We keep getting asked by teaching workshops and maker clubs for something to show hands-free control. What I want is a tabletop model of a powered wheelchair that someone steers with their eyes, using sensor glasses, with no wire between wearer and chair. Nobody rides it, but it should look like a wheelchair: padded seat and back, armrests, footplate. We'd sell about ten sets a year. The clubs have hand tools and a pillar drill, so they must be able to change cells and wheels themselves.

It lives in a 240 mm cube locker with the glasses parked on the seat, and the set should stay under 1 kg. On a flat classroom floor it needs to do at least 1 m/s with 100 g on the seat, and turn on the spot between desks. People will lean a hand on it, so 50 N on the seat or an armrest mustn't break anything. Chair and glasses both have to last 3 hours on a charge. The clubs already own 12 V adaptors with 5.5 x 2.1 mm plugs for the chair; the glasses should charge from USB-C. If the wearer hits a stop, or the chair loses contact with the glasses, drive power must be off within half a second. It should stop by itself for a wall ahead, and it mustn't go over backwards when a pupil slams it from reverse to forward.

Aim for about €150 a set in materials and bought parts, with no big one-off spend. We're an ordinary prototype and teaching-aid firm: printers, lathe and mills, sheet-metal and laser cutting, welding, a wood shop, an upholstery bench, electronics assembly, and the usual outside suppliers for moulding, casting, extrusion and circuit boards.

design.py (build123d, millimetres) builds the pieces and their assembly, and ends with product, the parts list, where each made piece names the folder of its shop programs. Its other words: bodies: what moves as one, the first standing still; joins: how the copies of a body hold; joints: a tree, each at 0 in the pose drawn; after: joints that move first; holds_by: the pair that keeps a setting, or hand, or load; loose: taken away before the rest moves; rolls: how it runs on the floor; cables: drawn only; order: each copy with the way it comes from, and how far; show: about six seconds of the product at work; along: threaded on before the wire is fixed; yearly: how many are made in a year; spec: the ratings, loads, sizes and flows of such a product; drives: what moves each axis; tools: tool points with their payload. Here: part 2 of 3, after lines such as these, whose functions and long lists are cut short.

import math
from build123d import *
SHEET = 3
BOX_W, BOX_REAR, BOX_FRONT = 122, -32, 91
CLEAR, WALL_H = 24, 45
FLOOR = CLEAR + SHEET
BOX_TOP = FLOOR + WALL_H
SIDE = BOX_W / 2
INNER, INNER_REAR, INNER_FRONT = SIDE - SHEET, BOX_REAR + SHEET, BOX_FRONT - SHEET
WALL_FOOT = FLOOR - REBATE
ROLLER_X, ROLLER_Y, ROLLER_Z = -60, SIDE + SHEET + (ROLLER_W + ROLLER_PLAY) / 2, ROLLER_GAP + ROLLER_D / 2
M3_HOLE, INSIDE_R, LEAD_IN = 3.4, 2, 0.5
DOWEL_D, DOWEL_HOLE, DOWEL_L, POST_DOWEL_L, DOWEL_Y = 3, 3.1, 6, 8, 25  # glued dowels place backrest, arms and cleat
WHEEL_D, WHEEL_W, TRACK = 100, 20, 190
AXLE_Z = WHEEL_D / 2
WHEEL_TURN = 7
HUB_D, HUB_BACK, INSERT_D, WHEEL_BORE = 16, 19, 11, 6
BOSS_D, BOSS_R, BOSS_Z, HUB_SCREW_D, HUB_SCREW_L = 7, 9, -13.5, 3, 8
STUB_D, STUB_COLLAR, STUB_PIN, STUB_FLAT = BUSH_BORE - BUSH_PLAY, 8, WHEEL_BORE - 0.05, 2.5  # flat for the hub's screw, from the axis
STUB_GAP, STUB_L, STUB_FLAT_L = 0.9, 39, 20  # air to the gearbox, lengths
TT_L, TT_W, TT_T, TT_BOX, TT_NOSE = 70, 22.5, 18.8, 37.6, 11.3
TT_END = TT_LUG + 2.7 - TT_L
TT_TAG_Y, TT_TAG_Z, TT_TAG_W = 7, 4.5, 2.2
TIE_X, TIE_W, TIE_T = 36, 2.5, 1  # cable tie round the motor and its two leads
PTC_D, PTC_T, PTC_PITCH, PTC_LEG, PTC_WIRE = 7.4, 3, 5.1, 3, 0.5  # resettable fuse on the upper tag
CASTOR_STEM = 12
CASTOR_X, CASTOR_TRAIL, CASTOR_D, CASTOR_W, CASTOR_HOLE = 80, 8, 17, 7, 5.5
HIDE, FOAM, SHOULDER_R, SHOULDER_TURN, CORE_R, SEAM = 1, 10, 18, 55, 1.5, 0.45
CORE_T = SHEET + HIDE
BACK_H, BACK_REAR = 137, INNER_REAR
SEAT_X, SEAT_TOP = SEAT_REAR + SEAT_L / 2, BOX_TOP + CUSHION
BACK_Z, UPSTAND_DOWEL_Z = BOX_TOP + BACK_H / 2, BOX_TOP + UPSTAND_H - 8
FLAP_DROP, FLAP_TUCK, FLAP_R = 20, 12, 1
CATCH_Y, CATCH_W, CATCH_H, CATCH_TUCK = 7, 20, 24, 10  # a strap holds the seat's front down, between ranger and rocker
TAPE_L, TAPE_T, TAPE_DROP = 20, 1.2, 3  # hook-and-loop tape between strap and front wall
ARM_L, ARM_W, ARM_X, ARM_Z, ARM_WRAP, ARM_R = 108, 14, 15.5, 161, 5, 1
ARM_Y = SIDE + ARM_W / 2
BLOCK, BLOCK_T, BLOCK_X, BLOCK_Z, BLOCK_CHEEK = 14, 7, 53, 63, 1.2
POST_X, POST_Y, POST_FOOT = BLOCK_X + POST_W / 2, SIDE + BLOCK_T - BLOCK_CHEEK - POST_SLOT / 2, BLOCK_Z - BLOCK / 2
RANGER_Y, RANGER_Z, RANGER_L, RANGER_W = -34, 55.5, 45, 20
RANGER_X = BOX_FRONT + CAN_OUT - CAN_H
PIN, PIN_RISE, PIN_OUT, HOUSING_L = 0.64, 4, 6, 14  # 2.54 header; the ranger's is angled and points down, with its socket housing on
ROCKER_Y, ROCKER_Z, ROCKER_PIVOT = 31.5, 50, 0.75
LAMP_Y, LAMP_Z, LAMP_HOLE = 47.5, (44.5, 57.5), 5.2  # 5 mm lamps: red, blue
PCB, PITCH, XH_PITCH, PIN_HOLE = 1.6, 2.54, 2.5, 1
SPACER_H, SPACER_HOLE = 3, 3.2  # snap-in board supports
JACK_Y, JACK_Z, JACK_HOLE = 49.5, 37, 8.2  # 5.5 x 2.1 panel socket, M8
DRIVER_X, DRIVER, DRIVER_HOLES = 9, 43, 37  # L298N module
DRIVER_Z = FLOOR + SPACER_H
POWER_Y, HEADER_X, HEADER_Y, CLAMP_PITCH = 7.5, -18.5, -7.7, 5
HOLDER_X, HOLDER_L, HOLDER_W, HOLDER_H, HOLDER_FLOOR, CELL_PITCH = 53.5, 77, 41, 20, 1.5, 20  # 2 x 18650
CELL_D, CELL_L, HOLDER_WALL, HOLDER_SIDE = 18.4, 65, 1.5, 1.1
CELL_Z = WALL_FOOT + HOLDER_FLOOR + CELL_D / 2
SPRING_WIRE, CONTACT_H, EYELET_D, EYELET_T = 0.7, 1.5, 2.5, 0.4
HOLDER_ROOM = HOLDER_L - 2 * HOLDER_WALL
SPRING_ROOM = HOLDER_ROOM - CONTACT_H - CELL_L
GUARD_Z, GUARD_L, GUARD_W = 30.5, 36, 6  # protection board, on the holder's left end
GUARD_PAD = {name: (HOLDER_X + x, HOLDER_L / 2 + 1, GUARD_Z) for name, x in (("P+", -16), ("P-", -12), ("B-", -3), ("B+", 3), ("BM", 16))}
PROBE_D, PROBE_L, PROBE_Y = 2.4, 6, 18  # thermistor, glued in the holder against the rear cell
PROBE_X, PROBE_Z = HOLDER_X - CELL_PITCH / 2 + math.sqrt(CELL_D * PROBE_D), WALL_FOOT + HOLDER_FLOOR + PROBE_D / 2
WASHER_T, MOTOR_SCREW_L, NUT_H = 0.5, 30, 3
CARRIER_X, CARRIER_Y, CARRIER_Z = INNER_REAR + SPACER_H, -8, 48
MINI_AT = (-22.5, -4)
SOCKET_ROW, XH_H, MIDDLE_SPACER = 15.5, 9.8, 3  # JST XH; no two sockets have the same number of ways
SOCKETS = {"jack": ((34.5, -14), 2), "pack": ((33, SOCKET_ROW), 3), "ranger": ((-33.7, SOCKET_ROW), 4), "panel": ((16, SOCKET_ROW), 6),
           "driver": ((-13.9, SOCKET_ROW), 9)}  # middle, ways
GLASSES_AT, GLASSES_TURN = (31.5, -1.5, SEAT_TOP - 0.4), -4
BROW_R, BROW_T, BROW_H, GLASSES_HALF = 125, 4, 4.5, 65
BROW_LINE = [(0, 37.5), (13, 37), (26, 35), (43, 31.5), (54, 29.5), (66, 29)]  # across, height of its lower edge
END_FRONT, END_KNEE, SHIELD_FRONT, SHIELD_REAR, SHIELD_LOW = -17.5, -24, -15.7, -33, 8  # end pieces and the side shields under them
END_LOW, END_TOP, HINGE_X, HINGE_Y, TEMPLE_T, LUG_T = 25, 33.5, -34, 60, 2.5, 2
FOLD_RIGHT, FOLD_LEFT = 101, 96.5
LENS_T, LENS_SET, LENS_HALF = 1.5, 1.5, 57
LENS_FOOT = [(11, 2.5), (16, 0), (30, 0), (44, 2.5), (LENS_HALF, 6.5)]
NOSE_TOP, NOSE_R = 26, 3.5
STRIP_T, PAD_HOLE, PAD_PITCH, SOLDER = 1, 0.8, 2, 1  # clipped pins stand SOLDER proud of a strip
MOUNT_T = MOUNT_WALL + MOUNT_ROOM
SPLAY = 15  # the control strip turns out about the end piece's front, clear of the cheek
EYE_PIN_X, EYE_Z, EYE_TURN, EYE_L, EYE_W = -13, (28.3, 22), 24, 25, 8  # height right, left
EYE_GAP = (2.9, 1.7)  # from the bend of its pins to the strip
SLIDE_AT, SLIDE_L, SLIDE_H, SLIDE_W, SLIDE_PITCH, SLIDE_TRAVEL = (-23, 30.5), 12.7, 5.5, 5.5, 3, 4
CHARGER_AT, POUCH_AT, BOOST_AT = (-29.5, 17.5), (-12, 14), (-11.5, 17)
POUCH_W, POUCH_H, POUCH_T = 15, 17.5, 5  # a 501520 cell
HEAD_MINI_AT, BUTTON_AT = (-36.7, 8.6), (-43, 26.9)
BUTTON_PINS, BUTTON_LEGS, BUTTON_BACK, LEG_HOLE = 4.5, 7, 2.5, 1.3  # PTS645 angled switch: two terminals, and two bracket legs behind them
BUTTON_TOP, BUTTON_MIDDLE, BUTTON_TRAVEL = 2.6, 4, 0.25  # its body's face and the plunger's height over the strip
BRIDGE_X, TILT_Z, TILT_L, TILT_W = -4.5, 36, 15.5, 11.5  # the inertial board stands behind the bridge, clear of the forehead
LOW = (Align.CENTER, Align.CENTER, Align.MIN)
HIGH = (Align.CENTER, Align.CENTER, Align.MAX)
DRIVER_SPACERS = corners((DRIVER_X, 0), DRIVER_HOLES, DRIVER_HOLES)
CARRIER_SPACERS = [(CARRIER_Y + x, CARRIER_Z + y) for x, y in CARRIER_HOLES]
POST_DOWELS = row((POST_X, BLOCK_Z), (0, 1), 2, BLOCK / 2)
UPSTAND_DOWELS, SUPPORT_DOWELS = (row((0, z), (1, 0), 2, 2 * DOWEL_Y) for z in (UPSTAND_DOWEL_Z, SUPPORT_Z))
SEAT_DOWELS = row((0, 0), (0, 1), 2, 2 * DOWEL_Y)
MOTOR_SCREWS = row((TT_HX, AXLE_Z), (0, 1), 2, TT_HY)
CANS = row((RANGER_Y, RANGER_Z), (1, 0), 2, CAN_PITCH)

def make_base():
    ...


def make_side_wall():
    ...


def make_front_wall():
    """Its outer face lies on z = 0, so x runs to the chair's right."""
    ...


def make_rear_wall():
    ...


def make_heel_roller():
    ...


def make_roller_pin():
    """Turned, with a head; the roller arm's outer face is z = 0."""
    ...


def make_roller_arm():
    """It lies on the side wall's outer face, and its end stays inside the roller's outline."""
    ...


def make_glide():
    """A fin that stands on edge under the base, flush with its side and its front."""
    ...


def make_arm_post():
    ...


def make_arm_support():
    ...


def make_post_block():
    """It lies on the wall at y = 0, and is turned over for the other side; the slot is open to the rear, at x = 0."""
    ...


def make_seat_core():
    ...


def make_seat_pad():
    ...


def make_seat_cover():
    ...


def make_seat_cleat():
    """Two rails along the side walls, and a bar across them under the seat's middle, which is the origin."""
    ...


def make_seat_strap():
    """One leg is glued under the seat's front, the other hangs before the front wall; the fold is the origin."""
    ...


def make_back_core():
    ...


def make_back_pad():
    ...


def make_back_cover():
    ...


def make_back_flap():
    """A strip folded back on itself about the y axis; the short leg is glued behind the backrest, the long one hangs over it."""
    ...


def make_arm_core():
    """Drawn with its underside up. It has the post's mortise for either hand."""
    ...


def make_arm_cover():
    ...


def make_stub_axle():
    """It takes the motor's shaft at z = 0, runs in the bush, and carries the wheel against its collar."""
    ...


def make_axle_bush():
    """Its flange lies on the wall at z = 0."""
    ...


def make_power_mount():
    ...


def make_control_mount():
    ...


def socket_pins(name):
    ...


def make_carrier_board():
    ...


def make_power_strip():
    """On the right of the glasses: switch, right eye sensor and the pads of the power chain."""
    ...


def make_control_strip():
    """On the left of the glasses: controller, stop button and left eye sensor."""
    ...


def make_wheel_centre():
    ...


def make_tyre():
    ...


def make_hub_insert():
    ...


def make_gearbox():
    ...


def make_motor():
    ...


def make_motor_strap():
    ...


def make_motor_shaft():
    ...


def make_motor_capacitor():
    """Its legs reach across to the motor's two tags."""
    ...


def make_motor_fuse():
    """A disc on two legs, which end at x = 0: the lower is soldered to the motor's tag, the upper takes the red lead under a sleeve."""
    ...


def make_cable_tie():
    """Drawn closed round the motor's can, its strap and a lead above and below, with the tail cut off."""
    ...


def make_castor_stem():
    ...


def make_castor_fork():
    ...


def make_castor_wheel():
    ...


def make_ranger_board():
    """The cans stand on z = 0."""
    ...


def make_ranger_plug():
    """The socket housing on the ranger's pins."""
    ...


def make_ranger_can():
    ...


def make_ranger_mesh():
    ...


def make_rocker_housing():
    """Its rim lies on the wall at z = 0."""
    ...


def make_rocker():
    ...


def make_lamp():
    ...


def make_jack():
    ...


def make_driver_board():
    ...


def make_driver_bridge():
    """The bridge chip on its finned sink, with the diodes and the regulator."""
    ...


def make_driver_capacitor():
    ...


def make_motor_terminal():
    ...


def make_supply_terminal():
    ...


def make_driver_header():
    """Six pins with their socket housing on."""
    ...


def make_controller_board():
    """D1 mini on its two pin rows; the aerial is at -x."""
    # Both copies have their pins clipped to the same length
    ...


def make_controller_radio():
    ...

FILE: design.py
def plug(ways):
    """A JST XH socket with its keyed plug in."""
    length = (ways - 1) * XH_PITCH
    with BuildPart() as pair:
        with Locations((0, -0.5)):
            Box(length + 4.9, 5.75, 7, align=LOW)
        Box(length + 3.2, 4, XH_H, align=LOW)
        with Locations((0, 2.2, 2)):  # keys
            with GridLocations(length + 0.6, 0, 2, 1):
                Box(0.8, 0.9, 6, align=LOW)
        with GridLocations(XH_PITCH, 0, ways, 1):
            Box(PIN, PIN, 3, align=HIGH)
    return pair.part


def make_plug_2():
    return plug(2)


def make_plug_3():
    return plug(3)


def make_plug_4():
    return plug(4)


def make_plug_6():
    return plug(6)


def make_plug_9():
    return plug(9)


def make_protection_board():
    with BuildPart() as board:
        Box(GUARD_L, GUARD_W, 1, align=LOW)
        with Locations((-7, 0, 1), (-12, 0, 1), (7.5, 0, 1)):  # switching transistors and their monitor
            Box(3, 4.4, 1.2, align=LOW)
    return board.part


def make_thermistor():
    with BuildPart() as probe:
        Cylinder(PROBE_D / 2, PROBE_L, align=LOW)
        fillet(probe.faces().sort_by(Axis.Z)[0].edges(), 1)
    return probe.part


def make_holder_tray():
    with BuildPart() as tray:
        Box(HOLDER_L, HOLDER_W, HOLDER_H, align=LOW)
        fillet(tray.edges().filter_by(Axis.Z), INSIDE_R)
        with Locations((0, 0, HOLDER_FLOOR)):
            Box(HOLDER_ROOM, HOLDER_W - 2 * HOLDER_SIDE, HOLDER_H, align=LOW, mode=Mode.SUBTRACT)
            Box(HOLDER_ROOM, 1.2, HOLDER_H / 2, align=LOW)  # rib between the cells
        with BuildSketch(Plane.YZ):  # lips that the cells snap under
            wall = HOLDER_W / 2 - HOLDER_SIDE
            Polygon((wall, 13), (wall - 0.75, 14.3), (wall, 18), align=None)
            mirror(about=Plane.YZ)
        extrude(amount=HOLDER_L / 2 - 8, both=True)
        with BuildSketch(Plane.YZ.offset(-HOLDER_L / 2)):  # for the eyelets
            with Locations((0, HOLDER_FLOOR + CELL_D / 2)):
                with GridLocations(CELL_PITCH, 0, 2, 1):
                    Circle(EYELET_D / 2)
        extrude(amount=HOLDER_L, mode=Mode.SUBTRACT)
        with Locations((0, 0, HOLDER_H)):  # room for fingers
            Box(HOLDER_L / 2, 2 * HOLDER_W, HOLDER_H, mode=Mode.SUBTRACT)
    return tray.part


def make_holder_spring():
    """The minus contact on its eyelet, drawn 0.3 into the cell that squeezes it."""
    height = SPRING_ROOM - EYELET_T - SPRING_WIRE + 0.3
    coil = Helix(pitch=height / 3, height=height, radius=5.5, cone_angle=-18)
    with BuildPart() as spring:
        with BuildSketch(Plane(coil @ 0, z_dir=coil % 0)):
            Circle(SPRING_WIRE / 2)
        sweep(path=coil, is_frenet=True)
    return spring.part


def eyelet():
    """Set through the tray's end wall, whose inside is z = 0; a lead is soldered to its head."""
    with BuildPart() as rivet:
        Cylinder(EYELET_D / 2, HOLDER_WALL, align=HIGH)
        with Locations((0, 0, -HOLDER_WALL)):
            Cylinder(EYELET_D, EYELET_T, align=HIGH)
    return rivet.part


def make_holder_contact():
    rivet = eyelet()
    with BuildPart() as contact:
        Box(12, 12, EYELET_T, align=LOW)
        Cylinder(3, CONTACT_H, align=LOW)
        add(rivet)
    return contact.part


def make_holder_eyelet():
    rivet = eyelet()
    with BuildPart() as seat:
        Cylinder(6, EYELET_T, align=LOW)
        add(rivet)
    return seat.part


def make_cell():
    with BuildPart() as cell:
        Cylinder(CELL_D / 2, CELL_L - 1.2, align=LOW)
        chamfer(cell.edges().filter_by(GeomType.CIRCLE), 0.4)
        Cylinder(3.3, CELL_L, align=LOW)
    return cell.part


# Bought: safety glasses and their modules


def brow_line(lift=0):
    return [(-y, z + lift) for y, z in BROW_LINE[:0:-1]] + [(y, z + lift) for y, z in BROW_LINE]


def make_glasses_frame():
    with BuildPart() as frame:
        with BuildSketch():
            with Locations((-BROW_R, 0)):
                Circle(BROW_R)
                Circle(BROW_R - BROW_T, mode=Mode.SUBTRACT)
            Rectangle(60, 2 * GLASSES_HALF - 2, mode=Mode.INTERSECT)
        extrude(amount=50)
        with BuildSketch(Plane.YZ):
            with BuildLine():
                low, top = Spline(*brow_line()), Spline(*brow_line(BROW_H))
                Line(low @ 0, top @ 0)
                Line(low @ 1, top @ 1)
            make_face()
        extrude(amount=40, both=True, mode=Mode.INTERSECT)
        with BuildSketch(Plane.XY.offset(END_LOW)):  # end pieces
            heel, inside = HINGE_X - TEMPLE_T, HINGE_Y + TEMPLE_T
            Polygon((END_FRONT, GLASSES_HALF), (heel, GLASSES_HALF), (heel, inside), (END_KNEE, inside), (END_FRONT, HINGE_Y), align=None)
            mirror(about=Plane.XZ)
        extrude(amount=END_TOP - END_LOW)
        for z in (END_LOW, END_TOP - LUG_T):  # hinge lugs
            with BuildSketch(Plane.XY.offset(z)):
                with Locations((HINGE_X, HINGE_Y + 1.25), (HINGE_X, -HINGE_Y - 1.25)):
                    SlotCenterToCenter(2.5, 4.6, rotation=90)
            extrude(amount=LUG_T)
        with Locations((HINGE_X, HINGE_Y, END_LOW), (HINGE_X, -HINGE_Y, END_LOW)):  # hinge pins
            Cylinder(0.8, END_TOP - END_LOW + 0.4, align=LOW)
        with Locations((BRIDGE_X, 0, BROW_LINE[0][1])):  # flat behind the bridge
            Box(1, 14, BROW_H - 0.5, align=(Align.MIN, Align.CENTER, Align.MIN))
    return frame.part


def nose(grown):
    """The notch for the nose, seen from the front."""
    with BuildSketch() as notch:
        with BuildLine():
            ThreePointArc((-NOSE_R - grown, NOSE_TOP - NOSE_R + 0.7), (0, NOSE_TOP + grown), (NOSE_R + grown, NOSE_TOP - NOSE_R + 0.7))
            Polyline((NOSE_R + grown, NOSE_TOP - NOSE_R + 0.7), (12.5 + grown, -1), (-12.5 - grown, -1), (-NOSE_R - grown, NOSE_TOP - NOSE_R + 0.7))
        make_face()
    return notch.sketch


def make_glasses_lens():
    notch, pad_outline = nose(0), nose(1.8)
    with BuildPart() as lens:
        with BuildSketch():
            with Locations((-BROW_R, 0)):
                Circle(BROW_R - LENS_SET)
                Circle(BROW_R - LENS_SET - LENS_T, mode=Mode.SUBTRACT)
            Rectangle(60, 2 * LENS_HALF, mode=Mode.INTERSECT)
        extrude(amount=50)
        with BuildSketch(Plane.YZ):
            with BuildLine():
                top = Spline(*brow_line())
                for side, end in ((-1, top @ 0), (1, top @ 1)):
                    inner, toe, heel, bend, corner = [(side * y, z) for y, z in LENS_FOOT]
                    Polyline((0, inner[1]), inner)
                    TangentArc(toe, inner, tangent=(-side, 0))
                    Line(toe, heel)
                    Spline(heel, bend, (end.X, corner[1] + 3), tangents=((side, 0), (side, 0.35)))
                    Line((end.X, corner[1] + 3), end)
            make_face()
        extrude(amount=40, both=True, mode=Mode.INTERSECT)
        with BuildSketch(Plane.YZ.offset(-2.6)):  # nose pad
            add(pad_outline)
            with Locations((0, 4)):
                Rectangle(40, 20, align=(Align.CENTER, Align.MAX), mode=Mode.SUBTRACT)
        extrude(amount=-6)
        with BuildSketch(Plane.YZ):
            add(notch)
        extrude(amount=-12, mode=Mode.SUBTRACT)
        with BuildSketch(Plane.XY.offset(SHIELD_LOW)):  # side shields
            Polygon((SHIELD_FRONT, LENS_HALF - 0.3), (END_KNEE, GLASSES_HALF), (SHIELD_REAR, GLASSES_HALF), (SHIELD_REAR, GLASSES_HALF - LENS_T),
                    (END_KNEE - 0.5, GLASSES_HALF - LENS_T), (SHIELD_FRONT, LENS_HALF - 2.2), align=None)
            mirror(about=Plane.XZ)
        extrude(amount=END_LOW - SHIELD_LOW)
    return lens.part


def make_left_temple():
    """Open, about its hinge pin: it runs to -x and drops behind the ear."""
    with BuildPart() as temple:
        with BuildSketch(Plane.XZ.offset(-TEMPLE_T)):
            with BuildLine():
                Polyline((-45, 33), (-TEMPLE_T, END_TOP), (-TEMPLE_T, END_LOW), (-9, END_LOW), (-16, 27.5), (-45, 28))
                Spline((-45, 28), (-64, 22.5), (-76, 11), (-79, 4), tangents=((-1, 0), (-0.2, -1)))
                Line((-79, 4), (-87, 4))
                Spline((-87, 4), (-80, 13), (-66, 26.5), (-45, 33), tangents=((0.3, 1), (1, 0)))
            make_face()
            with Locations((-83, 4.2)):
                Circle(4.2)
                Circle(1.4, mode=Mode.SUBTRACT)
        extrude(amount=-TEMPLE_T)
        with BuildSketch(Plane.XY.offset(END_LOW + LUG_T)):  # knuckle
            Circle(2.2)
            Polygon((0, 2.2), (-TEMPLE_T, TEMPLE_T), (-8, TEMPLE_T), (-1.2, -1.8), align=None)
            Circle(0.8, mode=Mode.SUBTRACT)
        extrude(amount=END_TOP - END_LOW - 2 * LUG_T)
    return temple.part


def make_right_temple():
    return mirror(make_left_temple(), about=Plane.XZ)


def eye_board(bend, gap):
    """Infrared reflex module along x, its header bent to enter the strip; the sensor head looks to -z, through the lens."""
    with BuildPart() as board:
        with BuildSketch() as outline:
            with Locations((1.5, 0)):
                Rectangle(EYE_L, EYE_W, align=(Align.MIN, Align.CENTER))
            fillet(outline.vertices().group_by(Axis.X)[-1], 2)
        extrude(amount=0.6, both=True)
        with Locations((EYE_L - 3, 0, -0.6)):  # sensor head
            Box(7, 5, 3, align=HIGH)
        with Locations((13, 0, 0.6)):  # comparator
            Box(4, 4.5, 1.2, align=LOW)
        with Locations((19, -2, 0.6), (19, 2, 0.6), (23, -1.5, 0.6), (23, 1.5, 0.6)):
            Box(2, 1.2, 0.6, align=LOW)
        with GridLocations(0, PITCH, 1, 3):
            with Locations((1.2, 0)):
                Box(2.4, PIN, PIN)
        with Locations(Location((0, 0, 0), (0, bend, 0))):
            with Locations((-gap, 0)):  # the header's bar lies on the strip
                Box(1, 3 * PITCH, PITCH, align=(Align.MIN, Align.CENTER, Align.CENTER))
            with GridLocations(0, PITCH, 1, 3):
                with Locations((0.2, 0)):
                    Box(0.2 + gap + STRIP_T + SOLDER, PIN, PIN, align=(Align.MAX, Align.CENTER, Align.CENTER))
    return board.part


def make_eye_board():
    return eye_board(EYE_TURN, EYE_GAP[0])


def make_left_eye_board():
    return eye_board(EYE_TURN + SPLAY, EYE_GAP[1])


def make_eye_trimmer():
    with BuildPart() as trimmer:
        with Locations((5.6, 0, 0.6)):
            Box(6.4, 6.8, 4, align=LOW)
        fillet(trimmer.edges().filter_by(Axis.Z), 1)
    return trimmer.part


def make_eye_knob():
    with BuildPart() as knob:
        with Locations((5.6, 0, 4.6)):
            Cylinder(3.1, 2, align=LOW)
        with Locations((5.6, 0, 6.6)):
            Box(3.6, 0.7, 2, mode=Mode.SUBTRACT)
            Box(0.7, 3.6, 2, mode=Mode.SUBTRACT)
    return knob.part


def make_slide_switch():
    """Lies on its board with the lever toward +y."""
    with BuildPart() as body:
        Box(SLIDE_L, SLIDE_H, SLIDE_W, align=LOW)
        fillet(body.edges().filter_by(Axis.X), 0.4)
        with Locations((0, SLIDE_H / 2, SLIDE_W / 2)):
            Box(3.5 + SLIDE_TRAVEL, 2, 3.1, mode=Mode.SUBTRACT)
        with GridLocations(SLIDE_PITCH, 0, 3, 1):
            Box(0.5, 0.4, STRIP_T + SOLDER, align=HIGH)
    return body.part


def make_slide_lever():
    with BuildPart() as lever:
        with Locations((-SLIDE_TRAVEL / 2, SLIDE_H / 2 - 0.95, SLIDE_W / 2)):
            Box(3.5, 5.5, 3, align=(Align.CENTER, Align.MIN, Align.CENTER))
    return lever.part


def make_button_body():
    """Stands on its board with the button toward +y."""
    with BuildPart() as body:
        with Locations((0, BUTTON_TOP)):
            Box(BUTTON_LEGS + 0.4, 3.7, BUTTON_MIDDLE + 3.1, align=(Align.CENTER, Align.MAX, Align.MIN))
        with GridLocations(BUTTON_LEGS, 0, 2, 1):  # bracket and its legs
            Box(0.4, BUTTON_BACK + 1, BUTTON_MIDDLE, align=(Align.CENTER, Align.MAX, Align.MIN))
            with Locations((0, -BUTTON_BACK)):
                Box(0.4, 1, STRIP_T + SOLDER, align=HIGH)
        with Locations(Location((0, BUTTON_TOP, BUTTON_MIDDLE), (90, 0, 0))):
            Cylinder(1.8, 2.5, mode=Mode.SUBTRACT)
        with GridLocations(BUTTON_PINS, 0, 2, 1):
            Box(0.7, 0.3, STRIP_T + SOLDER, align=HIGH)
    return body.part


def make_button():
    with BuildPart() as button:
        with Locations(Location((0, BUTTON_TOP - 1, BUTTON_MIDDLE), (-90, 0, 0))):
            Cylinder(1.75, 4.6, align=LOW)
        chamfer(button.faces().sort_by(Axis.Y)[-1].edges(), 0.2)
    return button.part


def make_charger_board():
    with BuildPart() as board:
        Box(17, 12, 1, align=LOW)
        with Locations((3, 0, 1)):  # charger chip
            Box(5, 4, 1.5, align=LOW)
        with Locations((1, 4.2, 1)):
            with GridLocations(2, 0, 3, 1):
                Box(1.2, 2, 0.6, align=LOW)
    return board.part


def make_charger_socket():
    """USB-C receptacle, open to -x."""
    with BuildPart() as socket:
        with BuildSketch(Plane.YZ.offset(-3)):
            with Locations((0, 2.6)):
                RectangleRounded(8.94, 3.2, 1.2)
        extrude(amount=-7.3)
        with BuildSketch(Plane.YZ.offset(-4)):
            with Locations((0, 2.6)):
                SlotOverall(8.34, 2.56)
                Rectangle(6.7, 0.7, mode=Mode.SUBTRACT)
        extrude(amount=-7, mode=Mode.SUBTRACT)
    return socket.part


def make_pouch_cell():
    with BuildPart() as cell:
        Box(POUCH_W, POUCH_H, POUCH_T, align=LOW)
        fillet(cell.edges().filter_by(Axis.Y), 1)
    return cell.part


def make_pouch_guard():
    """The cell's protection board under its tape."""
    with BuildPart() as guard:
        with Locations((0, POUCH_H / 2, POUCH_T / 2 + 0.3)):
            Box(POUCH_W - 1.5, 2.5, POUCH_T - 1, align=(Align.CENTER, Align.MIN, Align.CENTER))
        fillet(guard.faces().sort_by(Axis.Y)[-1].edges(), 0.5)
    return guard.part


def make_boost_board():
    with BuildPart() as board:
        Box(10.5, 11, 1, align=LOW)
        with Locations((3.6, -3, 1), (3.6, 2, 1)):
            Box(1.6, 3, 1, align=LOW)
    return board.part


def make_boost_coil():
    with BuildPart() as coil:
        with Locations((-0.5, -0.5, 1)):
            Cylinder(2.6, 2.6, align=LOW)
        chamfer(coil.faces().sort_by(Axis.Z)[-1].edges(), 0.3)
    return coil.part


def make_tilt_sensor():
    with BuildPart() as board:
        with BuildSketch():
            RectangleRounded(TILT_L, TILT_W, 1)
        extrude(amount=PCB)
        with Locations((0, 2)):
            Box(4, 4, 1, align=HIGH)
    return board.part


# Bought: fasteners


def pan_screw(d, length, head, high, point):
    with BuildPart() as screw:
        Cylinder(head / 2, high, align=LOW)
        fillet(screw.faces().sort_by(Axis.Z)[-1].edges(), 0.55 * high)
        Cylinder(d / 2, length, align=HIGH)
        chamfer(screw.faces().sort_by(Axis.Z)[0].edges(), point)
        with Locations((0, 0, high)):  # cross recess
            Box(0.55 * head, 0.25 * d, high, mode=Mode.SUBTRACT)
            Box(0.25 * d, 0.55 * head, high, mode=Mode.SUBTRACT)
    return screw.part


def nut(d, flats, high):
    with BuildPart() as hexagon:
        with BuildSketch():
            RegularPolygon(flats / 2, 6, major_radius=False)
            Circle(d / 2, mode=Mode.SUBTRACT)
        extrude(amount=high)
    return hexagon.part


def lock_nut(d, flats, high, overall, flange=0):
    body = nut(d, flats, high)
    with BuildPart() as locking:
        add(body)
        with Locations((0, 0, high)):  # collar round the nylon ring
            Cone(0.47 * flats, 0.4 * flats, overall - high, align=LOW)
        if flange:
            Cylinder(flange / 2, 0.8, align=LOW)
        Hole(d / 2)
    return locking.part


def sleeve(bore, d, high):
    with BuildPart() as ring:
        Cylinder(d / 2, high, align=LOW)
        Hole(bore / 2)
    return ring.part


def dowel(d, length):
    with BuildPart() as pin:
        Cylinder(d / 2, length, align=LOW)
        chamfer(pin.edges().filter_by(GeomType.CIRCLE), d / 10)
    return pin.part


def make_dowel():
    return dowel(DOWEL_D, DOWEL_L)


def make_post_dowel():
    return dowel(DOWEL_D, POST_DOWEL_L)


def make_tape():
    """Hook or loop tape, hanging from the origin."""
    with BuildPart() as tape:
        Box(TAPE_T, CATCH_W, TAPE_L, align=(Align.MIN, Align.CENTER, Align.MAX))
    return tape.part


def make_motor_screw():
    """Its captive washer bears at z = 0."""
    plain = pan_screw(3, MOTOR_SCREW_L, 5.6, 2.4, 0.35)
    with BuildPart() as screw:
        with Locations((0, 0, WASHER_T)):
            add(plain)
        Cylinder(3.5, WASHER_T, align=LOW)
    return screw.part


def make_hub_screw():
    return pan_screw(HUB_SCREW_D, HUB_SCREW_L, 5.6, 2.4, 0.35)


def make_nut():
    return lock_nut(3, 5.5, NUT_H, 4.5, 7.5)


def make_castor_nut():
    return lock_nut(5, 8, 4.7, 6.2)


def make_jack_nut():
    return nut(8, 13, 4)


def make_castor_washer():
    return sleeve(5.3, 10, 1)


def make_jack_washer():
    return sleeve(8.4, 16, WASHER_T)


def make_spacer():
    """A collar with a split, barbed stem at each end: the lower snaps through the panel, the upper through the board."""
    stem, barb, tip = SPACER_HOLE / 2 - 0.1, SPACER_HOLE / 2 + 0.35, 2.5
    with BuildPart() as spacer:
        Cylinder(3, SPACER_H, align=LOW)
        for place, grip in ((Pos(0, 0, SPACER_H), PCB), (Rot(180, 0, 0), SHEET)):
            with Locations(place):
                Cylinder(stem, grip, align=LOW)
                with Locations((0, 0, grip)):
                    Cone(barb, 1, tip, align=LOW)
                with Locations((0, 0, -1)):
                    Box(1.2, 2 * barb + 3, 1 + grip + tip, align=LOW, mode=Mode.SUBTRACT)
    return spacer.part


# Places

X, Y, Z = Vector(1, 0, 0), Vector(0, 1, 0), Vector(0, 0, 1)
SIDES = (-1, 1)  # right, left


def at(origin, z, x=X):
    return Plane(origin, x_dir=x, z_dir=z).location


GLASSES = Location(GLASSES_AT, (0, 0, GLASSES_TURN))
RIGHT_STRIP = GLASSES * at((0, -GLASSES_HALF - MOUNT_T, 0), -Y)
LEFT_STRIP = GLASSES * Location((END_FRONT, GLASSES_HALF, 0), (0, 0, -SPLAY)) * at((-END_FRONT, MOUNT_T, 0), Y, -X)
EYES = [GLASSES * Location((EYE_PIN_X, s * (GLASSES_HALF - 0.6), z), (0, 0, s * EYE_TURN)) * at((0, 0, 0), X, -s * Y) for s, z in zip(SIDES, EYE_Z)]
MOTORS = [at((0, s * (INNER - TT_T), AXLE_Z), s * Y, -X) for s in SIDES]
SPIN = [at((0, 0, AXLE_Z), s * Y, -s * X) * Rot(0, 0, -s * WHEEL_TURN) for s in SIDES]
SEAT = Pos(SEAT_X, 0, BOX_TOP + CORE_T)
BACK = at((BACK_REAR + CORE_T, 0, BACK_Z), X, Y)
FACE_DOWN = Rot(180, 0, 0)
ARMS = [Pos(ARM_X, s * ARM_Y, ARM_Z + HIDE + SHEET) for s in SIDES]
CASTOR = Pos(CASTOR_X, 0, CLEAR)
RANGER = at((RANGER_X, RANGER_Y, RANGER_Z), X, -Y)
ROCKER = at((BOX_FRONT, ROCKER_Y, ROCKER_Z), X, Z)
JACK = at((BOX_REAR, JACK_Y, JACK_Z), -X, Y)
DRIVE_BOARD = Pos(DRIVER_X, 0, DRIVER_Z)
CARRIER = at((CARRIER_X, CARRIER_Y, CARRIER_Z), X, Y)
MINIS = [CARRIER * Pos(*MINI_AT, PCB), LEFT_STRIP * Location((-HEAD_MINI_AT[0], HEAD_MINI_AT[1], STRIP_T), (0, 0, 180))]
CELL_ENDS = [at((HOLDER_X + s * CELL_PITCH / 2, -s * HOLDER_ROOM / 2, CELL_Z), s * Y) for s in SIDES]
FUSE_FEET = [(-TT_END - 2, s * (INNER - TT_T / 2) + TT_TAG_Z, AXLE_Z + TT_TAG_Y + (TT_TAG_W + PTC_WIRE) / 2) for s in SIDES]
SLIDE, BUTTON = RIGHT_STRIP * Pos(*SLIDE_AT, STRIP_T), LEFT_STRIP * Pos(-BUTTON_AT[0], BUTTON_AT[1], STRIP_T)
CHARGER, POUCH, BOOST = RIGHT_STRIP * Pos(*CHARGER_AT, STRIP_T), RIGHT_STRIP * Pos(*POUCH_AT, STRIP_T), RIGHT_STRIP * Pos(*BOOST_AT, STRIP_T + POUCH_T)

if __name__ == "__main__":
    side_wall, post, block, arm_core, arm_cover = make_side_wall(), make_arm_post(), make_post_block(), make_arm_core(), make_arm_cover()
    centre, tyre, insert, bush, stub = make_wheel_centre(), make_tyre(), make_hub_insert(), make_axle_bush(), make_stub_axle()
    gearbox, motor, strap, shaft = make_gearbox(), make_motor(), make_motor_strap(), make_motor_shaft()
    glide, roller_arm, roller_pin, roller, tape = make_glide(), make_roller_arm(), make_roller_pin(), make_heel_roller(), make_tape()
    can, mesh, lamp, cell, spring, contact = make_ranger_can(), make_ranger_mesh(), make_lamp(), make_cell(), make_holder_spring(), make_holder_contact()
    spring_eyelet, capacitor, motor_terminal = make_holder_eyelet(), make_driver_capacitor(), make_motor_terminal()
    mini, radio, trimmer, knob = make_controller_board(), make_controller_radio(), make_eye_trimmer(), make_eye_knob()
    motor_screw, hub_screw, m3_nut, pin, post_pin = make_motor_screw(), make_hub_screw(), make_nut(), make_dowel(), make_post_dowel()
    spacer, suppressor, fuse, tie = make_spacer(), make_motor_capacitor(), make_motor_fuse(), make_cable_tie()
    assembly = Compound(children=[
        Pos(0, 0, CLEAR) * make_base(),  # Base-1
        *[at((0, y, 0), -Y) * side_wall for y in (-INNER, SIDE)],  # Side wall
        at((BOX_FRONT, 0, 0), -X, -Y) * make_front_wall(),  # Front wall-1
        at((BOX_REAR, 0, 0), X, Y) * make_rear_wall(),  # Rear wall-1
        *[at((0, y, 0), -Y) * glide for y in (-INNER, SIDE)],  # Glide
        *[at((0, y, 0), -Y) * roller_arm for y in (-SIDE, SIDE + SHEET)],  # Roller arm
        *[at((ROLLER_X, s * (SIDE + SHEET), ROLLER_Z), s * Y) * roller_pin for s in SIDES],  # Roller pin
        *[at((ROLLER_X, s * ROLLER_Y, ROLLER_Z), Y) * roller for s in SIDES],  # Heel roller
        *[at((BLOCK_X, s * SIDE, BLOCK_Z), s * Z) * block for s in SIDES],  # Post block
        *[at((0, s * POST_Y + SHEET / 2, 0), -Y) * post for s in SIDES],  # Arm post
        *[at((x, s * INNER, z), s * Y) * post_pin for s in SIDES for x, z in POST_DOWELS],  # Post dowel
        at((BOX_REAR, 0, 0), X, Y) * make_arm_support(),  # Arm support-1
        *[place * FACE_DOWN * arm_core for place in ARMS],  # Arm core
        *[place * arm_cover for place in ARMS],  # Arm cover
        BACK * FACE_DOWN * make_back_core(),  # Back core-1
        BACK * make_back_pad(),  # Back pad-1
        BACK * make_back_cover(),  # Back cover-1
        at((BACK_REAR - FLAP_R - HIDE, 0, BOX_TOP + BACK_H - FLAP_R - HIDE), X, Z) * make_back_flap(),  # Back flap-1
        *[at((BOX_REAR, y, z), X, Y) * pin for y, z in UPSTAND_DOWELS + SUPPORT_DOWELS],  # Dowel
        SEAT * FACE_DOWN * make_seat_core(),  # Seat core-1
        SEAT * make_seat_pad(),  # Seat pad-1
        SEAT * make_seat_cover(),  # Seat cover-1
        Pos(BOX_FRONT + 2 * TAPE_T, CATCH_Y, BOX_TOP) * make_seat_strap(),  # Seat strap-1
        Pos(BOX_FRONT, CATCH_Y, BOX_TOP - TAPE_DROP) * tape,  # Hook tape-1
        Pos(BOX_FRONT + TAPE_T, CATCH_Y, BOX_TOP - TAPE_DROP) * tape,  # Loop tape-1
        Pos(SEAT_X, 0, BOX_TOP - SHEET) * make_seat_cleat(),  # Seat cleat-1
        *[Pos(SEAT_X + x, y, BOX_TOP - SHEET) * pin for x, y in SEAT_DOWELS],  # Dowel
        *[at((0, s * SIDE, AXLE_Z), s * Y) * bush for s in SIDES],  # Axle bush
        *[place * gearbox for place in MOTORS],  # Gearbox
        *[place * motor for place in MOTORS],  # Motor
        *[place * strap for place in MOTORS],  # Motor strap
        *[place * suppressor for place in MOTORS],  # Motor capacitor
        *[at(foot, -Y) * fuse for foot in FUSE_FEET],  # Motor fuse
        *[at((TIE_X, s * (INNER - TT_T / 2), AXLE_Z), X, Y) * tie for s in SIDES],  # Cable tie
        *[place * Pos(0, 0, INNER - TT_T) * shaft for place in SPIN],  # Motor shaft
        *[place * Pos(0, 0, INNER + STUB_GAP) * stub for place in SPIN],  # Stub axle
        *[place * Pos(0, 0, TRACK / 2) * centre for place in SPIN],  # Wheel centre
        *[place * Pos(0, 0, TRACK / 2) * tyre for place in SPIN],  # Tyre
        *[place * Pos(0, 0, TRACK / 2) * insert for place in SPIN],  # Hub insert
        *[place * at((0, STUB_FLAT + HUB_SCREW_L, TRACK / 2 + BOSS_Z), Y) * hub_screw for place in SPIN],  # Hub screw
        *[at((x, s * SIDE, z), s * Y) * motor_screw for s in SIDES for x, z in MOTOR_SCREWS],  # Motor screw
        *[at((x, s * (INNER - TT_T), z), -s * Y) * m3_nut for s in SIDES for x, z in MOTOR_SCREWS],  # Nut
        CASTOR * make_castor_stem(),  # Castor stem-1
        CASTOR * make_castor_fork(),  # Castor fork-1
        at((CASTOR_X - CASTOR_TRAIL, 0, CASTOR_D / 2), Y) * make_castor_wheel(),  # Castor wheel-1
        Pos(CASTOR_X, 0, FLOOR) * make_castor_washer(),  # Castor washer-1
        Pos(CASTOR_X, 0, FLOOR + 1) * make_castor_nut(),  # Castor nut-1
        RANGER * make_ranger_board(),  # Ranger board-1
        RANGER * make_ranger_plug(),  # Ranger plug-1
        *[at((RANGER_X, y, z), X, Y) * can for y, z in CANS],  # Ranger can
        *[at((RANGER_X, y, z), X, Y) * mesh for y, z in CANS],  # Ranger mesh
        ROCKER * make_rocker_housing(),  # Rocker housing-1
        ROCKER * make_rocker(),  # Rocker-1
        at((INNER_FRONT - 1, LAMP_Y, LAMP_Z[0]), X, Y) * lamp,  # Red lamp-1
        at((INNER_FRONT - 1, LAMP_Y, LAMP_Z[1]), X, Y) * lamp,  # Blue lamp-1
        JACK * make_jack(),  # Jack-1
        at((INNER_REAR, JACK_Y, JACK_Z), X, Y) * make_jack_washer(),  # Jack washer-1
        at((INNER_REAR + WASHER_T, JACK_Y, JACK_Z), X, Y) * make_jack_nut(),  # Jack nut-1
        DRIVE_BOARD * make_driver_board(),  # Driver board-1
        DRIVE_BOARD * make_driver_bridge(),  # Driver bridge-1
        *[DRIVE_BOARD * Pos(-8.5, s * 6.5, PCB) * capacitor for s in SIDES],  # Driver capacitor
        *[DRIVE_BOARD * at((-2, s * (DRIVER / 2 - 4), PCB), Z, -s * X) * motor_terminal for s in SIDES],  # Motor terminal
        DRIVE_BOARD * at((4 - DRIVER / 2, POWER_Y, PCB), Z, -Y) * make_supply_terminal(),  # Supply terminal-1
        DRIVE_BOARD * Pos(HEADER_X, HEADER_Y, PCB) * make_driver_header(),  # Driver header-1
        *[Pos(x, y, FLOOR) * spacer for x, y in DRIVER_SPACERS],  # Spacer
        CARRIER * make_carrier_board(),  # Carrier board-1
        *[place * mini for place in MINIS],  # Controller board
        *[place * radio for place in MINIS],  # Controller radio
        CARRIER * Pos(*SOCKETS["jack"][0], PCB) * make_plug_2(),  # Two-way plug-1
        CARRIER * Pos(*SOCKETS["pack"][0], PCB) * make_plug_3(),  # Three-way plug-1
        CARRIER * Pos(*SOCKETS["ranger"][0], PCB) * make_plug_4(),  # Four-way plug-1
        CARRIER * Pos(*SOCKETS["panel"][0], PCB) * make_plug_6(),  # Six-way plug-1
        CARRIER * Pos(*SOCKETS["driver"][0], PCB) * make_plug_9(),  # Nine-way plug-1
        *[at((INNER_REAR, y, z), X, Y) * spacer for y, z in CARRIER_SPACERS],  # Spacer
        at((HOLDER_X, HOLDER_L / 2, GUARD_Z), Y, -X) * make_protection_board(),  # Protection board-1

        at((PROBE_X, PROBE_Y, PROBE_Z), Y) * make_thermistor(),  # Thermistor-1
        at((HOLDER_X, 0, WALL_FOOT), Z, Y) * make_holder_tray(),  # Holder tray-1
        *[place * spring_eyelet for place in CELL_ENDS],  # Holder eyelet
        *[place * Pos(0, 0, EYELET_T + SPRING_WIRE / 2) * spring for place in CELL_ENDS],  # Holder spring
        *[place * at((0, 0, HOLDER_ROOM), -Z) * contact for place in CELL_ENDS],  # Holder contact
        *[place * Pos(0, 0, SPRING_ROOM) * cell for place in CELL_ENDS],  # Cell
        GLASSES * make_glasses_frame(),  # Glasses frame-1
        GLASSES * make_glasses_lens(),  # Glasses lens-1
        GLASSES * Location((HINGE_X, -HINGE_Y, 0), (0, 0, -FOLD_RIGHT)) * make_right_temple(),  # Right temple-1
        GLASSES * Location((HINGE_X, HINGE_Y, 0), (0, 0, FOLD_LEFT)) * make_left_temple(),  # Left temple-1
        RIGHT_STRIP * make_power_strip(),  # Power strip-1
        LEFT_STRIP * make_control_strip(),  # Control strip-1
        RIGHT_STRIP * make_power_mount(),  # Power mount-1
        LEFT_STRIP * make_control_mount(),  # Control mount-1
        EYES[0] * make_eye_board(),  # Eye board-1
        EYES[1] * make_left_eye_board(),  # Left eye board-1
        *[place * trimmer for place in EYES],  # Eye trimmer
        *[place * knob for place in EYES],  # Eye knob
        SLIDE * make_slide_switch(),  # Slide switch-1
        SLIDE * make_slide_lever(),  # Slide lever-1
        BUTTON * make_button_body(),  # Button body-1
        BUTTON * make_button(),  # Button-1
        CHARGER * make_charger_board(),  # Charger board-1
        CHARGER * make_charger_socket(),  # Charger socket-1
        POUCH * make_pouch_cell(),  # Pouch cell-1
        POUCH * make_pouch_guard(),  # Pouch guard-1
        BOOST * make_boost_board(),  # Boost board-1
        BOOST * make_boost_coil(),  # Boost coil-1
        GLASSES * at((BRIDGE_X, 0, TILT_Z), -X, Y) * make_tilt_sensor(),  # Tilt sensor-1
    ])

BLUE, BLACK = "#0a36b4 paint", "#232328 plastic"
HIDE_LOOK = "#26262c leather"


def made(material, finish, *names):
    return {name: {"folder": name.lower().replace(" ", "_"), "material": material, "finish": finish} for name in names}


def unit(sold_as, *parts):
    """The parts of one bought unit: name, material, finish, grams."""
    return {name: {"bought": sold_as, "material": material, "finish": finish, "grams": grams} for name, material, finish, grams in parts}


def copies(name, *numbers):
    return [f"{name}-{n}" for n in numbers]


def each(number, *names):
    return [f"{name}-{number}" for name in names]


def spot(place, *point):
    return tuple((place * Pos(*point)).position)


def way(place, *vector):
    return tuple(Vector(spot(place, *vector)) - place.position)


pieces = {
    **made("PVC", BLUE, "Base", "Side wall", "Front wall", "Rear wall", "Post block", "Glide", "Roller arm"),
    **made("PVC", BLACK, "Arm support", "Seat core", "Seat cleat"),
    **made("plywood", "#232328 paint", "Back core"),  # light, because it stands high and behind the axle
    **made("phenolic laminate", BLUE, "Arm post"),  # post and core bear a hand's 50 N at 60 MPa, which PVC would not
    **made("phenolic laminate", "#5a3420 plastic", "Arm core"),
    **made("foam", "#202024 foam", "Seat pad", "Back pad"),
    **made("leather", HIDE_LOOK, "Seat cover", "Back cover", "Arm cover", "Back flap", "Seat strap"),
    **made("PA12", "black plastic", "Power mount", "Control mount"),
    **made("aluminium 6061-T6", "aluminium", "Stub axle", "Roller pin"),
    **made("ABS", "yellow plastic", "Axle bush"),
    **made("acetal (POM)", "black plastic", "Heel roller"),
    **made("FR4", "green", "Carrier board"),
    **made("FR4", "black", "Power strip"),
    **made("FR4", "blue", "Control strip"),
    **unit("TT gear motor 1:48, 6 V, 300 rpm, 0.08 N m and 1.5 A at stall, shaft on one side",
           ("Gearbox", "abs", "yellow plastic", 11), ("Motor", "steel", "zinc steel", 17),
           ("Motor strap", "pc", "clear", 0.4), ("Motor shaft", "nylon", "white plastic", 0.8)),
    **unit("robot wheel 100 x 20, ribbed rubber tyre, 6 mm bore, hub tapped M3",
           ("Wheel centre", "pp", "white plastic", 28), ("Tyre", "rubber", "black rubber", 42), ("Hub insert", "pa66", "black plastic", 2)),
    **unit("swivel castor, 17 x 7 nylon wheel, 24 high, M5 x 12 stem, 5 kg",
           ("Castor stem", "steel", "zinc steel", 5), ("Castor fork", "steel", "zinc steel", 5), ("Castor wheel", "nylon", "white plastic", 2)),
    **unit("ultrasonic ranger HC-SR04, 5 V 15 mA",
           ("Ranger board", "FR4", "blue plastic", 4.5), ("Ranger can", "aluminium", "aluminium", 2), ("Ranger mesh", "steel", "dark grey paint", 0.1)),
    **unit("rocker switch 15 x 10.5, cut-out 13.5 x 8.5, 1-pole, 3 A, high rocker",
           ("Rocker housing", "pa66", "#0a2a90 plastic", 1.4), ("Rocker", "pa66", "#1a46c0 plastic", 0.5)),
    **unit("dual H-bridge motor driver module L298N, 5 to 35 V, 2 A a channel, logic 5 V 36 mA",
           ("Driver board", "FR4", "red plastic", 6), ("Driver bridge", "aluminium", "black paint", 13), ("Driver capacitor", "aluminium", "aluminium", 0.5),
           ("Motor terminal", "pa66", "blue plastic", 1.5), ("Supply terminal", "pa66", "blue plastic", 2), ("Driver header", "pa66", "black plastic", 1)),
    **unit("ESP8266 radio controller module D1 mini, 5 V 80 mA",
           ("Controller board", "FR4", "#1c4f9c plastic", 3), ("Controller radio", "steel", "nickel", 1.5)),
    **unit("JST XH socket and plug, 2-way, 3 A", ("Two-way plug", "pa66", "white plastic", 0.4)),
    **unit("JST XH socket and plug, 3-way, 3 A", ("Three-way plug", "pa66", "white plastic", 0.5)),
    **unit("JST XH socket and plug, 4-way, 3 A", ("Four-way plug", "pa66", "white plastic", 0.7)),
    **unit("JST XH socket and plug, 6-way, 3 A", ("Six-way plug", "pa66", "white plastic", 1)),
    **unit("JST XH socket and plug, 9-way, 3 A", ("Nine-way plug", "pa66", "white plastic", 1.5)),
    **unit("socket housing with crimp contacts, 2.54 pitch, 4-way", ("Ranger plug", "pa66", "black plastic", 0.6)),
    **unit("lithium protection board 2S, 7.4 V 3 A, balancing", ("Protection board", "FR4", "green plastic", 1.5)),
    **unit("NTC thermistor 10 k, epoxy bead 2.4 x 6, on leads", ("Thermistor", "epoxy", "black plastic", 0.1)),
    **unit("resettable fuse (PTC), radial, holds 0.5 A, trips at 1 A, 60 V", ("Motor fuse", "epoxy", "#d8b020 plastic", 0.3)),
    **unit("ceramic capacitor 100 nF 50 V", ("Motor capacitor", "ceramic", "#c88a3c plastic", 0.1)),
    **unit("cable tie 2.5 x 100, nylon, 80 N", ("Cable tie", "pa66", "white plastic", 0.3)),
    **unit("battery holder 2 x 18650, 77 x 41 x 20, 7.4 V",
           ("Holder tray", "abs", "black plastic", 13), ("Holder spring", "spring steel", "nickel", 0.3),
           ("Holder contact", "brass", "nickel", 0.6), ("Holder eyelet", "brass", "nickel", 0.4)),
    **unit("safety glasses, clear lens with side shields, folding temples",
           ("Glasses frame", "pa6", "#3a3c44 plastic", 4), ("Glasses lens", "pc", "clear", 10),
           ("Right temple", "pa6", "#3a3c44 plastic", 2), ("Left temple", "pa6", "#3a3c44 plastic", 2)),
    **unit("infrared reflex sensor module with trimmer, 3.3 V 15 mA",
           ("Eye board", "FR4", "#16181e plastic", 1.2), ("Left eye board", "FR4", "#16181e plastic", 1.2),
           ("Eye trimmer", "pbt", "#0a64dc plastic", 0.3), ("Eye knob", "pa66", "white plastic", 0.1)),
    **unit("slide switch SPDT, 12.7 x 5.5, 4 mm travel, right angle, 0.5 A",
           ("Slide switch", "steel", "nickel", 1.2), ("Slide lever", "pom", "black plastic", 0.1)),
    **unit("tactile switch 6 x 6, right angle, four legs (PTS645), 1.6 N, 50 mA",
           ("Button body", "pa6", "black plastic", 0.4), ("Button", "pom", "black plastic", 0.04)),
    **unit("lithium charger module, USB-C, 4.2 V 100 mA, with thermistor input",
           ("Charger board", "FR4", "#16181e plastic", 0.7), ("Charger socket", "stainless steel", "nickel", 0.5)),
    **unit("lithium polymer pouch cell 501520, 3.7 V 120 mAh 5 C, with protection board and thermistor",
           ("Pouch cell", "foil pouch, lithium polymer", "silver foil", 2.7), ("Pouch guard", "FR4", "yellow tape", 0.3)),
    **unit("boost converter module, 3.7 to 5 V, 0.4 A",
           ("Boost board", "FR4", "#1e6e5a plastic", 0.4), ("Boost coil", "ferrite", "dark grey plastic", 0.3)),
    **unit("inertial sensor module MPU-6050, 15.5 x 11.5, 3.3 V, 0.5 mA with its gyros asleep", ("Tilt sensor", "FR4", "#1c2438 plastic", 0.8)),
    **unit("snap-in board support, 3 high, for 3.2 holes in a 1.6 board and a 3 mm panel, nylon", ("Spacer", "nylon", "white plastic", 0.15)),
    **unit("pan head screw M3 x 30 with captive washer, cross recess", ("Motor screw", "steel", "zinc steel", 1.9)),
    **unit("flange nut M3 with nylon insert", ("Nut", "steel", "zinc steel", 0.6)),
    **unit("hook tape, self-adhesive, 20 wide, cut to 20", ("Hook tape", "nylon", "black plastic", 0.2)),
    **unit("loop tape, self-adhesive, 20 wide, cut to 20", ("Loop tape", "nylon", "black plastic", 0.2)),
    "Cell": {"bought": "CELL 18650", "finish": "#b48cc8 plastic", "grams": 48},  # lithium-ion, 3500 mAh
    "Red lamp": {"bought": "LED 5", "finish": "#ff2040 plastic"},
    "Blue lamp": {"bought": "LED 5", "finish": "#1030a0 plastic"},
    "Jack": {"bought": "JACK 5.5x2.1"},
    "Jack nut": {"bought": "ISO4035 M8x1"},
    "Hub screw": {"bought": "ISO7045 M3x8"},
    "Dowel": {"bought": "ISO2338 3x6"},
    "Post dowel": {"bought": "ISO2338 3x8"},
    "Castor nut": {"bought": "ISO7040 M5"},
    "Jack washer": {"bought": "DIN137 M8"},
    "Castor washer": {"bought": "ISO7089 M5"},
}
for name, male, d, pitch, start, end in (
        ("Castor stem", True, 5, 0.8, (0, 0, 0), (0, 0, CASTOR_STEM)),
        ("Motor screw", True, 3, 0.5, (0, 0, 0), (0, 0, WASHER_T - MOTOR_SCREW_L)),
        ("Nut", False, 3, 0.5, (0, 0, 0), (0, 0, NUT_H)),
        ("Wheel centre", False, HUB_SCREW_D, 0.5, (0, BOSS_R, BOSS_Z), (0, INSERT_D / 2, BOSS_Z)),
        ("Hub insert", False, HUB_SCREW_D, 0.5, (0, INSERT_D / 2, BOSS_Z), (0, WHEEL_BORE / 2, BOSS_Z))):
    pieces[name]["threads"] = [{"male": male, "d": d, "pitch": pitch, "from": start, "to": end}]
for thin in ("Motor strap", "Cable tie", "Holder spring"):
    pieces[thin]["flexible"] = True

WHEELS = [each(n, "Wheel centre", "Tyre", "Hub insert") for n in (1, 2)]
AXLES = [each(n, "Motor shaft", "Stub axle", "Hub screw") for n in (1, 2)]
EYE_SENSORS = [[board, *each(n, "Eye trimmer", "Eye knob")] for n, board in ((1, "Eye board-1"), (2, "Left eye board-1"))]
CONTROLLERS = [each(n, "Controller board", "Controller radio") for n in (1, 2)]
CHARGER_PARTS, POUCH_PARTS, BOOST_PARTS = each(1, "Charger board", "Charger socket"), each(1, "Pouch cell", "Pouch guard"), each(1, "Boost board", "Boost coil")
GLASSES_PARTS = (each(1, "Glasses frame", "Glasses lens", "Power strip", "Control strip", "Power mount", "Control mount", "Slide switch", "Button body", "Tilt sensor")
                 + CHARGER_PARTS + POUCH_PARTS + BOOST_PARTS + CONTROLLERS[1] + EYE_SENSORS[0] + EYE_SENSORS[1])
DRIVER_PARTS = each(1, "Driver board", "Driver bridge", "Supply terminal", "Driver header") + copies("Driver capacitor", 1, 2) + copies("Motor terminal", 1, 2)
HOLDER_PARTS = ["Holder tray-1", *[copy for n in (1, 2) for copy in each(n, "Holder spring", "Holder contact", "Holder eyelet")]]
WALLS = ["Side wall-1", "Side wall-2", "Front wall-1", "Rear wall-1"]
PLUGS = each(1, "Two-way plug", "Three-way plug", "Four-way plug", "Six-way plug", "Nine-way plug")
FLOOR_SPACERS, WALL_SPACERS = copies("Spacer", 1, 2, 3, 4), copies("Spacer", 5, 6, 7, 8, 9)
UPSTAND_PINS, SUPPORT_PINS, CLEAT_PINS = (copies("Dowel", n, n + 1) for n in (1, 3, 5))


def pair(name, n):
    """The two copies on the right (1) or on the left (2)."""
    return copies(name, 2 * n - 1, 2 * n)


def joined(how, first, *others):
    return [[first, other, how] for other in others]


joins = [
    *joined("glue", "Base-1", *WALLS, "Holder tray-1", "Glide-1", "Glide-2"),
    *joined("glue", "Holder tray-1", "Protection board-1", "Thermistor-1"),
    *joined("glue", "Front wall-1", *WALLS[:2], "Ranger can-1", "Ranger can-2", "Red lamp-1", "Blue lamp-1", "Hook tape-1"),
    *joined("glue", "Rear wall-1", *WALLS[:2], *UPSTAND_PINS),
    *joined("snap", "Rocker housing-1", "Front wall-1"),
    *joined("glue", "Back core-1", "Back pad-1", "Back cover-1", "Rear wall-1", "Arm support-1", *UPSTAND_PINS, *SUPPORT_PINS),
    *joined("glue", "Back cover-1", "Back flap-1"),
    *joined("glue", "Arm support-1", "Arm core-1", "Arm core-2", *SUPPORT_PINS),
    *joined("glue", "Seat core-1", "Seat pad-1", "Seat cover-1", "Seat cleat-1", *CLEAT_PINS),
    *joined("glue", "Seat cleat-1", *CLEAT_PINS),
    *[j for n in (1, 2) for j in (
        *joined("glue", f"Side wall-{n}", *each(n, "Post block", "Axle bush", "Roller arm"), *pair("Post dowel", n)),
        *joined("glue", f"Roller arm-{n}", f"Roller pin-{n}"),
        *joined("glue", f"Arm post-{n}", *each(n, "Post block", "Arm core"), *pair("Post dowel", n)),
        *joined("glue", f"Arm cover-{n}", f"Arm core-{n}"),
        *joined("solder", f"Motor-{n}", *each(n, "Motor capacitor", "Motor fuse")),
        *joined("tie", f"Cable tie-{n}", f"Motor-{n}"))],
    *[[spacer, piece, "snap"] for spacers, stack in ((FLOOR_SPACERS, ("Base-1", "Driver board-1")), (WALL_SPACERS, ("Rear wall-1", "Carrier board-1")))
      for spacer in spacers for piece in stack],
    *joined("solder", "Carrier board-1", "Controller board-1", *PLUGS),
    *joined("glue", "Glasses frame-1", "Power mount-1", "Control mount-1", "Tilt sensor-1"),
    *joined("glue", "Glasses lens-1", "Power mount-1", "Control mount-1"),
    *joined("glue", "Power strip-1", "Power mount-1", "Charger board-1", "Pouch cell-1"),
    *joined("glue", "Control strip-1", "Control mount-1"),
    *joined("solder", "Power strip-1", "Eye board-1", "Slide switch-1"),
    *joined("solder", "Control strip-1", "Left eye board-1", "Button body-1", "Controller board-2"),
    *joined("glue", "Pouch cell-1", "Boost board-1", "Pouch guard-1"),  # foam tape; the guard comes welded and taped to its cell
    *joined("rests", "Seat cover-1", *WALLS[:3]),
    *joined("glue", "Seat strap-1", "Seat cover-1", "Loop tape-1"),  # the loop tape is pressed on the hook tape, and pulls off by hand
    *joined("snap", "Holder tray-1", "Cell-1", "Cell-2"),
]


def put(names, *moves):
    """A step: the straight moves lead from its place outward."""
    return {"put": names if isinstance(names, list) else [names], **({"path": [tuple(m) for m in moves]} if moves else {})}


def group(name, *steps):
    return {"group": name, "steps": list(steps)}


def wrapped(copy):
    return {"put": [copy], "in_place": "wrapped"}


def upholstered(name, up):
    return [put(f"{name} core-1"), put(f"{name} pad-1", 20 * up), wrapped(f"{name} cover-1")]


OUT = {1: -Y, 2: Y}
GLASSES_OFF, GLASSES_AWAY = Vector(0.14, -1, 0.27).normalized(), 210  # out between the right wheel and its armrest
ASIDE, SPLAYED = Vector(way(GLASSES, 0, 1, 0)), Vector(way(LEFT_STRIP, 0, 0, 1))
SEAT_HEEL = {"at": [BACK_REAR + CORE_T, 0, BOX_TOP], "axis": [0, -1, 0], "angle": 3}  # its nose is lifted, and its rails are drawn from under the backrest
order = [
    put("Base-1"), put(copies("Glide", 1, 2), -20 * Z),
    put(each(1, "Castor stem", "Castor fork", "Castor wheel"), -20 * Z), put("Castor washer-1", 20 * Z), put("Castor nut-1", 20 * Z),
    put(FLOOR_SPACERS, 15 * Z),
    # Pack, front wall, side walls and rear wall are each fitted and soldered on the bench; pack, front wall and jack plug into the carrier board.
    group("pack", put(HOLDER_PARTS), put("Protection board-1", 15 * Y), put("Thermistor-1", 25 * Z)),
    put("@pack", 30 * Z),
    group("front", put("Front wall-1"), put(["Ranger board-1", *copies("Ranger can", 1, 2), *copies("Ranger mesh", 1, 2)], -15 * X),
          put("Ranger plug-1", -15 * Z), put(["Red lamp-1", "Blue lamp-1"], -15 * X), put(["Rocker housing-1", "Rocker-1"], 25 * X),
          put("Hook tape-1", 15 * X)),
    put("@front", 50 * Z),
    *[step for n, out in OUT.items() for step in (
        group(f"motor {n}", put(each(n, "Gearbox", "Motor", "Motor strap", "Motor shaft")), put(f"Motor capacitor-{n}", 10 * X),
              put(f"Motor fuse-{n}", 10 * Z), wrapped(f"Cable tie-{n}"), put(f"Stub axle-{n}", 15 * out)),
        group(f"side {n}", put(f"Side wall-{n}"), put(f"Axle bush-{n}", 15 * out), put(f"Post block-{n}", 15 * out), put(f"Arm post-{n}", -15 * X),
              put(pair("Post dowel", n), -15 * out), put(f"@motor {n}", -50 * out), put(pair("Motor screw", n), 35 * out), put(pair("Nut", n), -15 * out)),
        put(f"@side {n}", 40 * out))],
    group("carrier", put("Carrier board-1"), put(CONTROLLERS[0], 15 * X), put(PLUGS, 15 * X)),
    group("rear", put("Rear wall-1"), put("Jack-1", -20 * X), put("Jack washer-1", 20 * X), put("Jack nut-1", 20 * X),
          put(WALL_SPACERS, 15 * X), put("@carrier", 20 * X)),
    put("@rear", -30 * X),
    put(DRIVER_PARTS, 60 * Z), put(copies("Cell", 1, 2), 60 * Z),
    *[step for n, out in OUT.items() for step in (
        group(f"roller {n}", put(f"Roller pin-{n}"), put(f"Heel roller-{n}", -15 * out), put(f"Roller arm-{n}", -15 * out)),
        put(f"@roller {n}", 15 * out), put(WHEELS[n - 1], 30 * out), put(f"Hub screw-{n}", 20 * Vector(way(SPIN[n - 1], 0, 1, 0))))],
    group("back", *upholstered("Back", X), put("Back flap-1", -15 * X), put("Arm support-1", -15 * X), put(SUPPORT_PINS, -15 * X)),
    put("@back", 20 * X, 50 * Z), put(UPSTAND_PINS, -15 * X),
    *[step for n in OUT for step in (group(f"arm {n}", put(f"Arm core-{n}"), wrapped(f"Arm cover-{n}")), put(f"@arm {n}", 20 * Z))],
    group("seat", *upholstered("Seat", Z), put("Seat cleat-1", -15 * Z), put(CLEAT_PINS, -15 * Z), put("Seat strap-1", -15 * Z),
          put("Loop tape-1", -15 * X)),
    {**put("@seat", 20 * X, 150 * Z), "turn": SEAT_HEEL},
    group("power", put("Power strip-1"), put(["Slide switch-1", "Slide lever-1"], -15 * ASIDE), put(EYE_SENSORS[0], 15 * ASIDE),
          put(CHARGER_PARTS, -15 * ASIDE), put(POUCH_PARTS, -15 * ASIDE), put(BOOST_PARTS, -15 * ASIDE), put("Power mount-1", 15 * ASIDE)),
    group("control", put("Control strip-1"), put(CONTROLLERS[1], 15 * SPLAYED), put(["Button body-1", "Button-1"], 15 * SPLAYED),
          put(EYE_SENSORS[1], -15 * SPLAYED), put("Control mount-1", -15 * SPLAYED)),
    group("glasses", put(each(1, "Glasses frame", "Glasses lens", "Right temple", "Left temple")), put("Tilt sensor-1", way(GLASSES, -6, 0, 0), 20 * Z),
          put("@power", -40 * ASIDE), put("@control", 40 * ASIDE)),
    put("@glasses", GLASSES_AWAY * GLASSES_OFF),
]


def wire(d, colour, *points, body="chassis"):
    """A lead through these corners, each rounded to a little over three diameters."""
    points = [Vector(p) for p in points]
    ways = [(b - a).normalized() for a, b in zip(points, points[1:])]
    through = [(points[0], ways[0])]
    for corner, before, after in zip(points[1:], ways, ways[1:]):
        reach = 3.1 * d * math.tan(math.radians(before.get_angle(after)) / 2)
        through += [(corner - before * reach, before), (corner + after * reach, after)]
    through.append((points[-1], ways[-1]))
    return {"d": d, "finish": f"{colour} pvc", "through": [[body, tuple(p), tuple(w)] for p, w in through]}


def plug_leads(name, reach):
    """Where each lead leaves its plug, and its first corner so far ahead."""
    return [[spot(CARRIER, x, y, PCB + XH_H + ahead) for ahead in (0, reach)] for x, y in socket_pins(name)]


RIGHT_EYELETS, LEFT_EYELETS = [[(HOLDER_X + s * CELL_PITCH / 2, side * (HOLDER_L / 2 + EYELET_T), CELL_Z) for s in SIDES] for side in SIDES]
PACK_LANE, LANE, LOW_RUN, HIGH_RUN = HOLDER_L / 2 + 5.5, 2.5, FLOOR + 1.5, BOX_TOP - 5.5
CLAMP_X, CLAMP_Z, LEAD_Z = DRIVER_X - DRIVER / 2 + 1.25, DRIVER_Z + PCB + 4, CARRIER_Z + SOCKET_ROW
PIN_X, DROP_X, TAB_X, PIN_TOP = DRIVER_X + HEADER_X, CLAMP_X - 5, BOX_FRONT - 16.5, DRIVER_Z + PCB + 16


def to_pad(name, lane=PACK_LANE):
    x, y, z = GUARD_PAD[name]
    return [(x, lane, z), (x, y, z)]
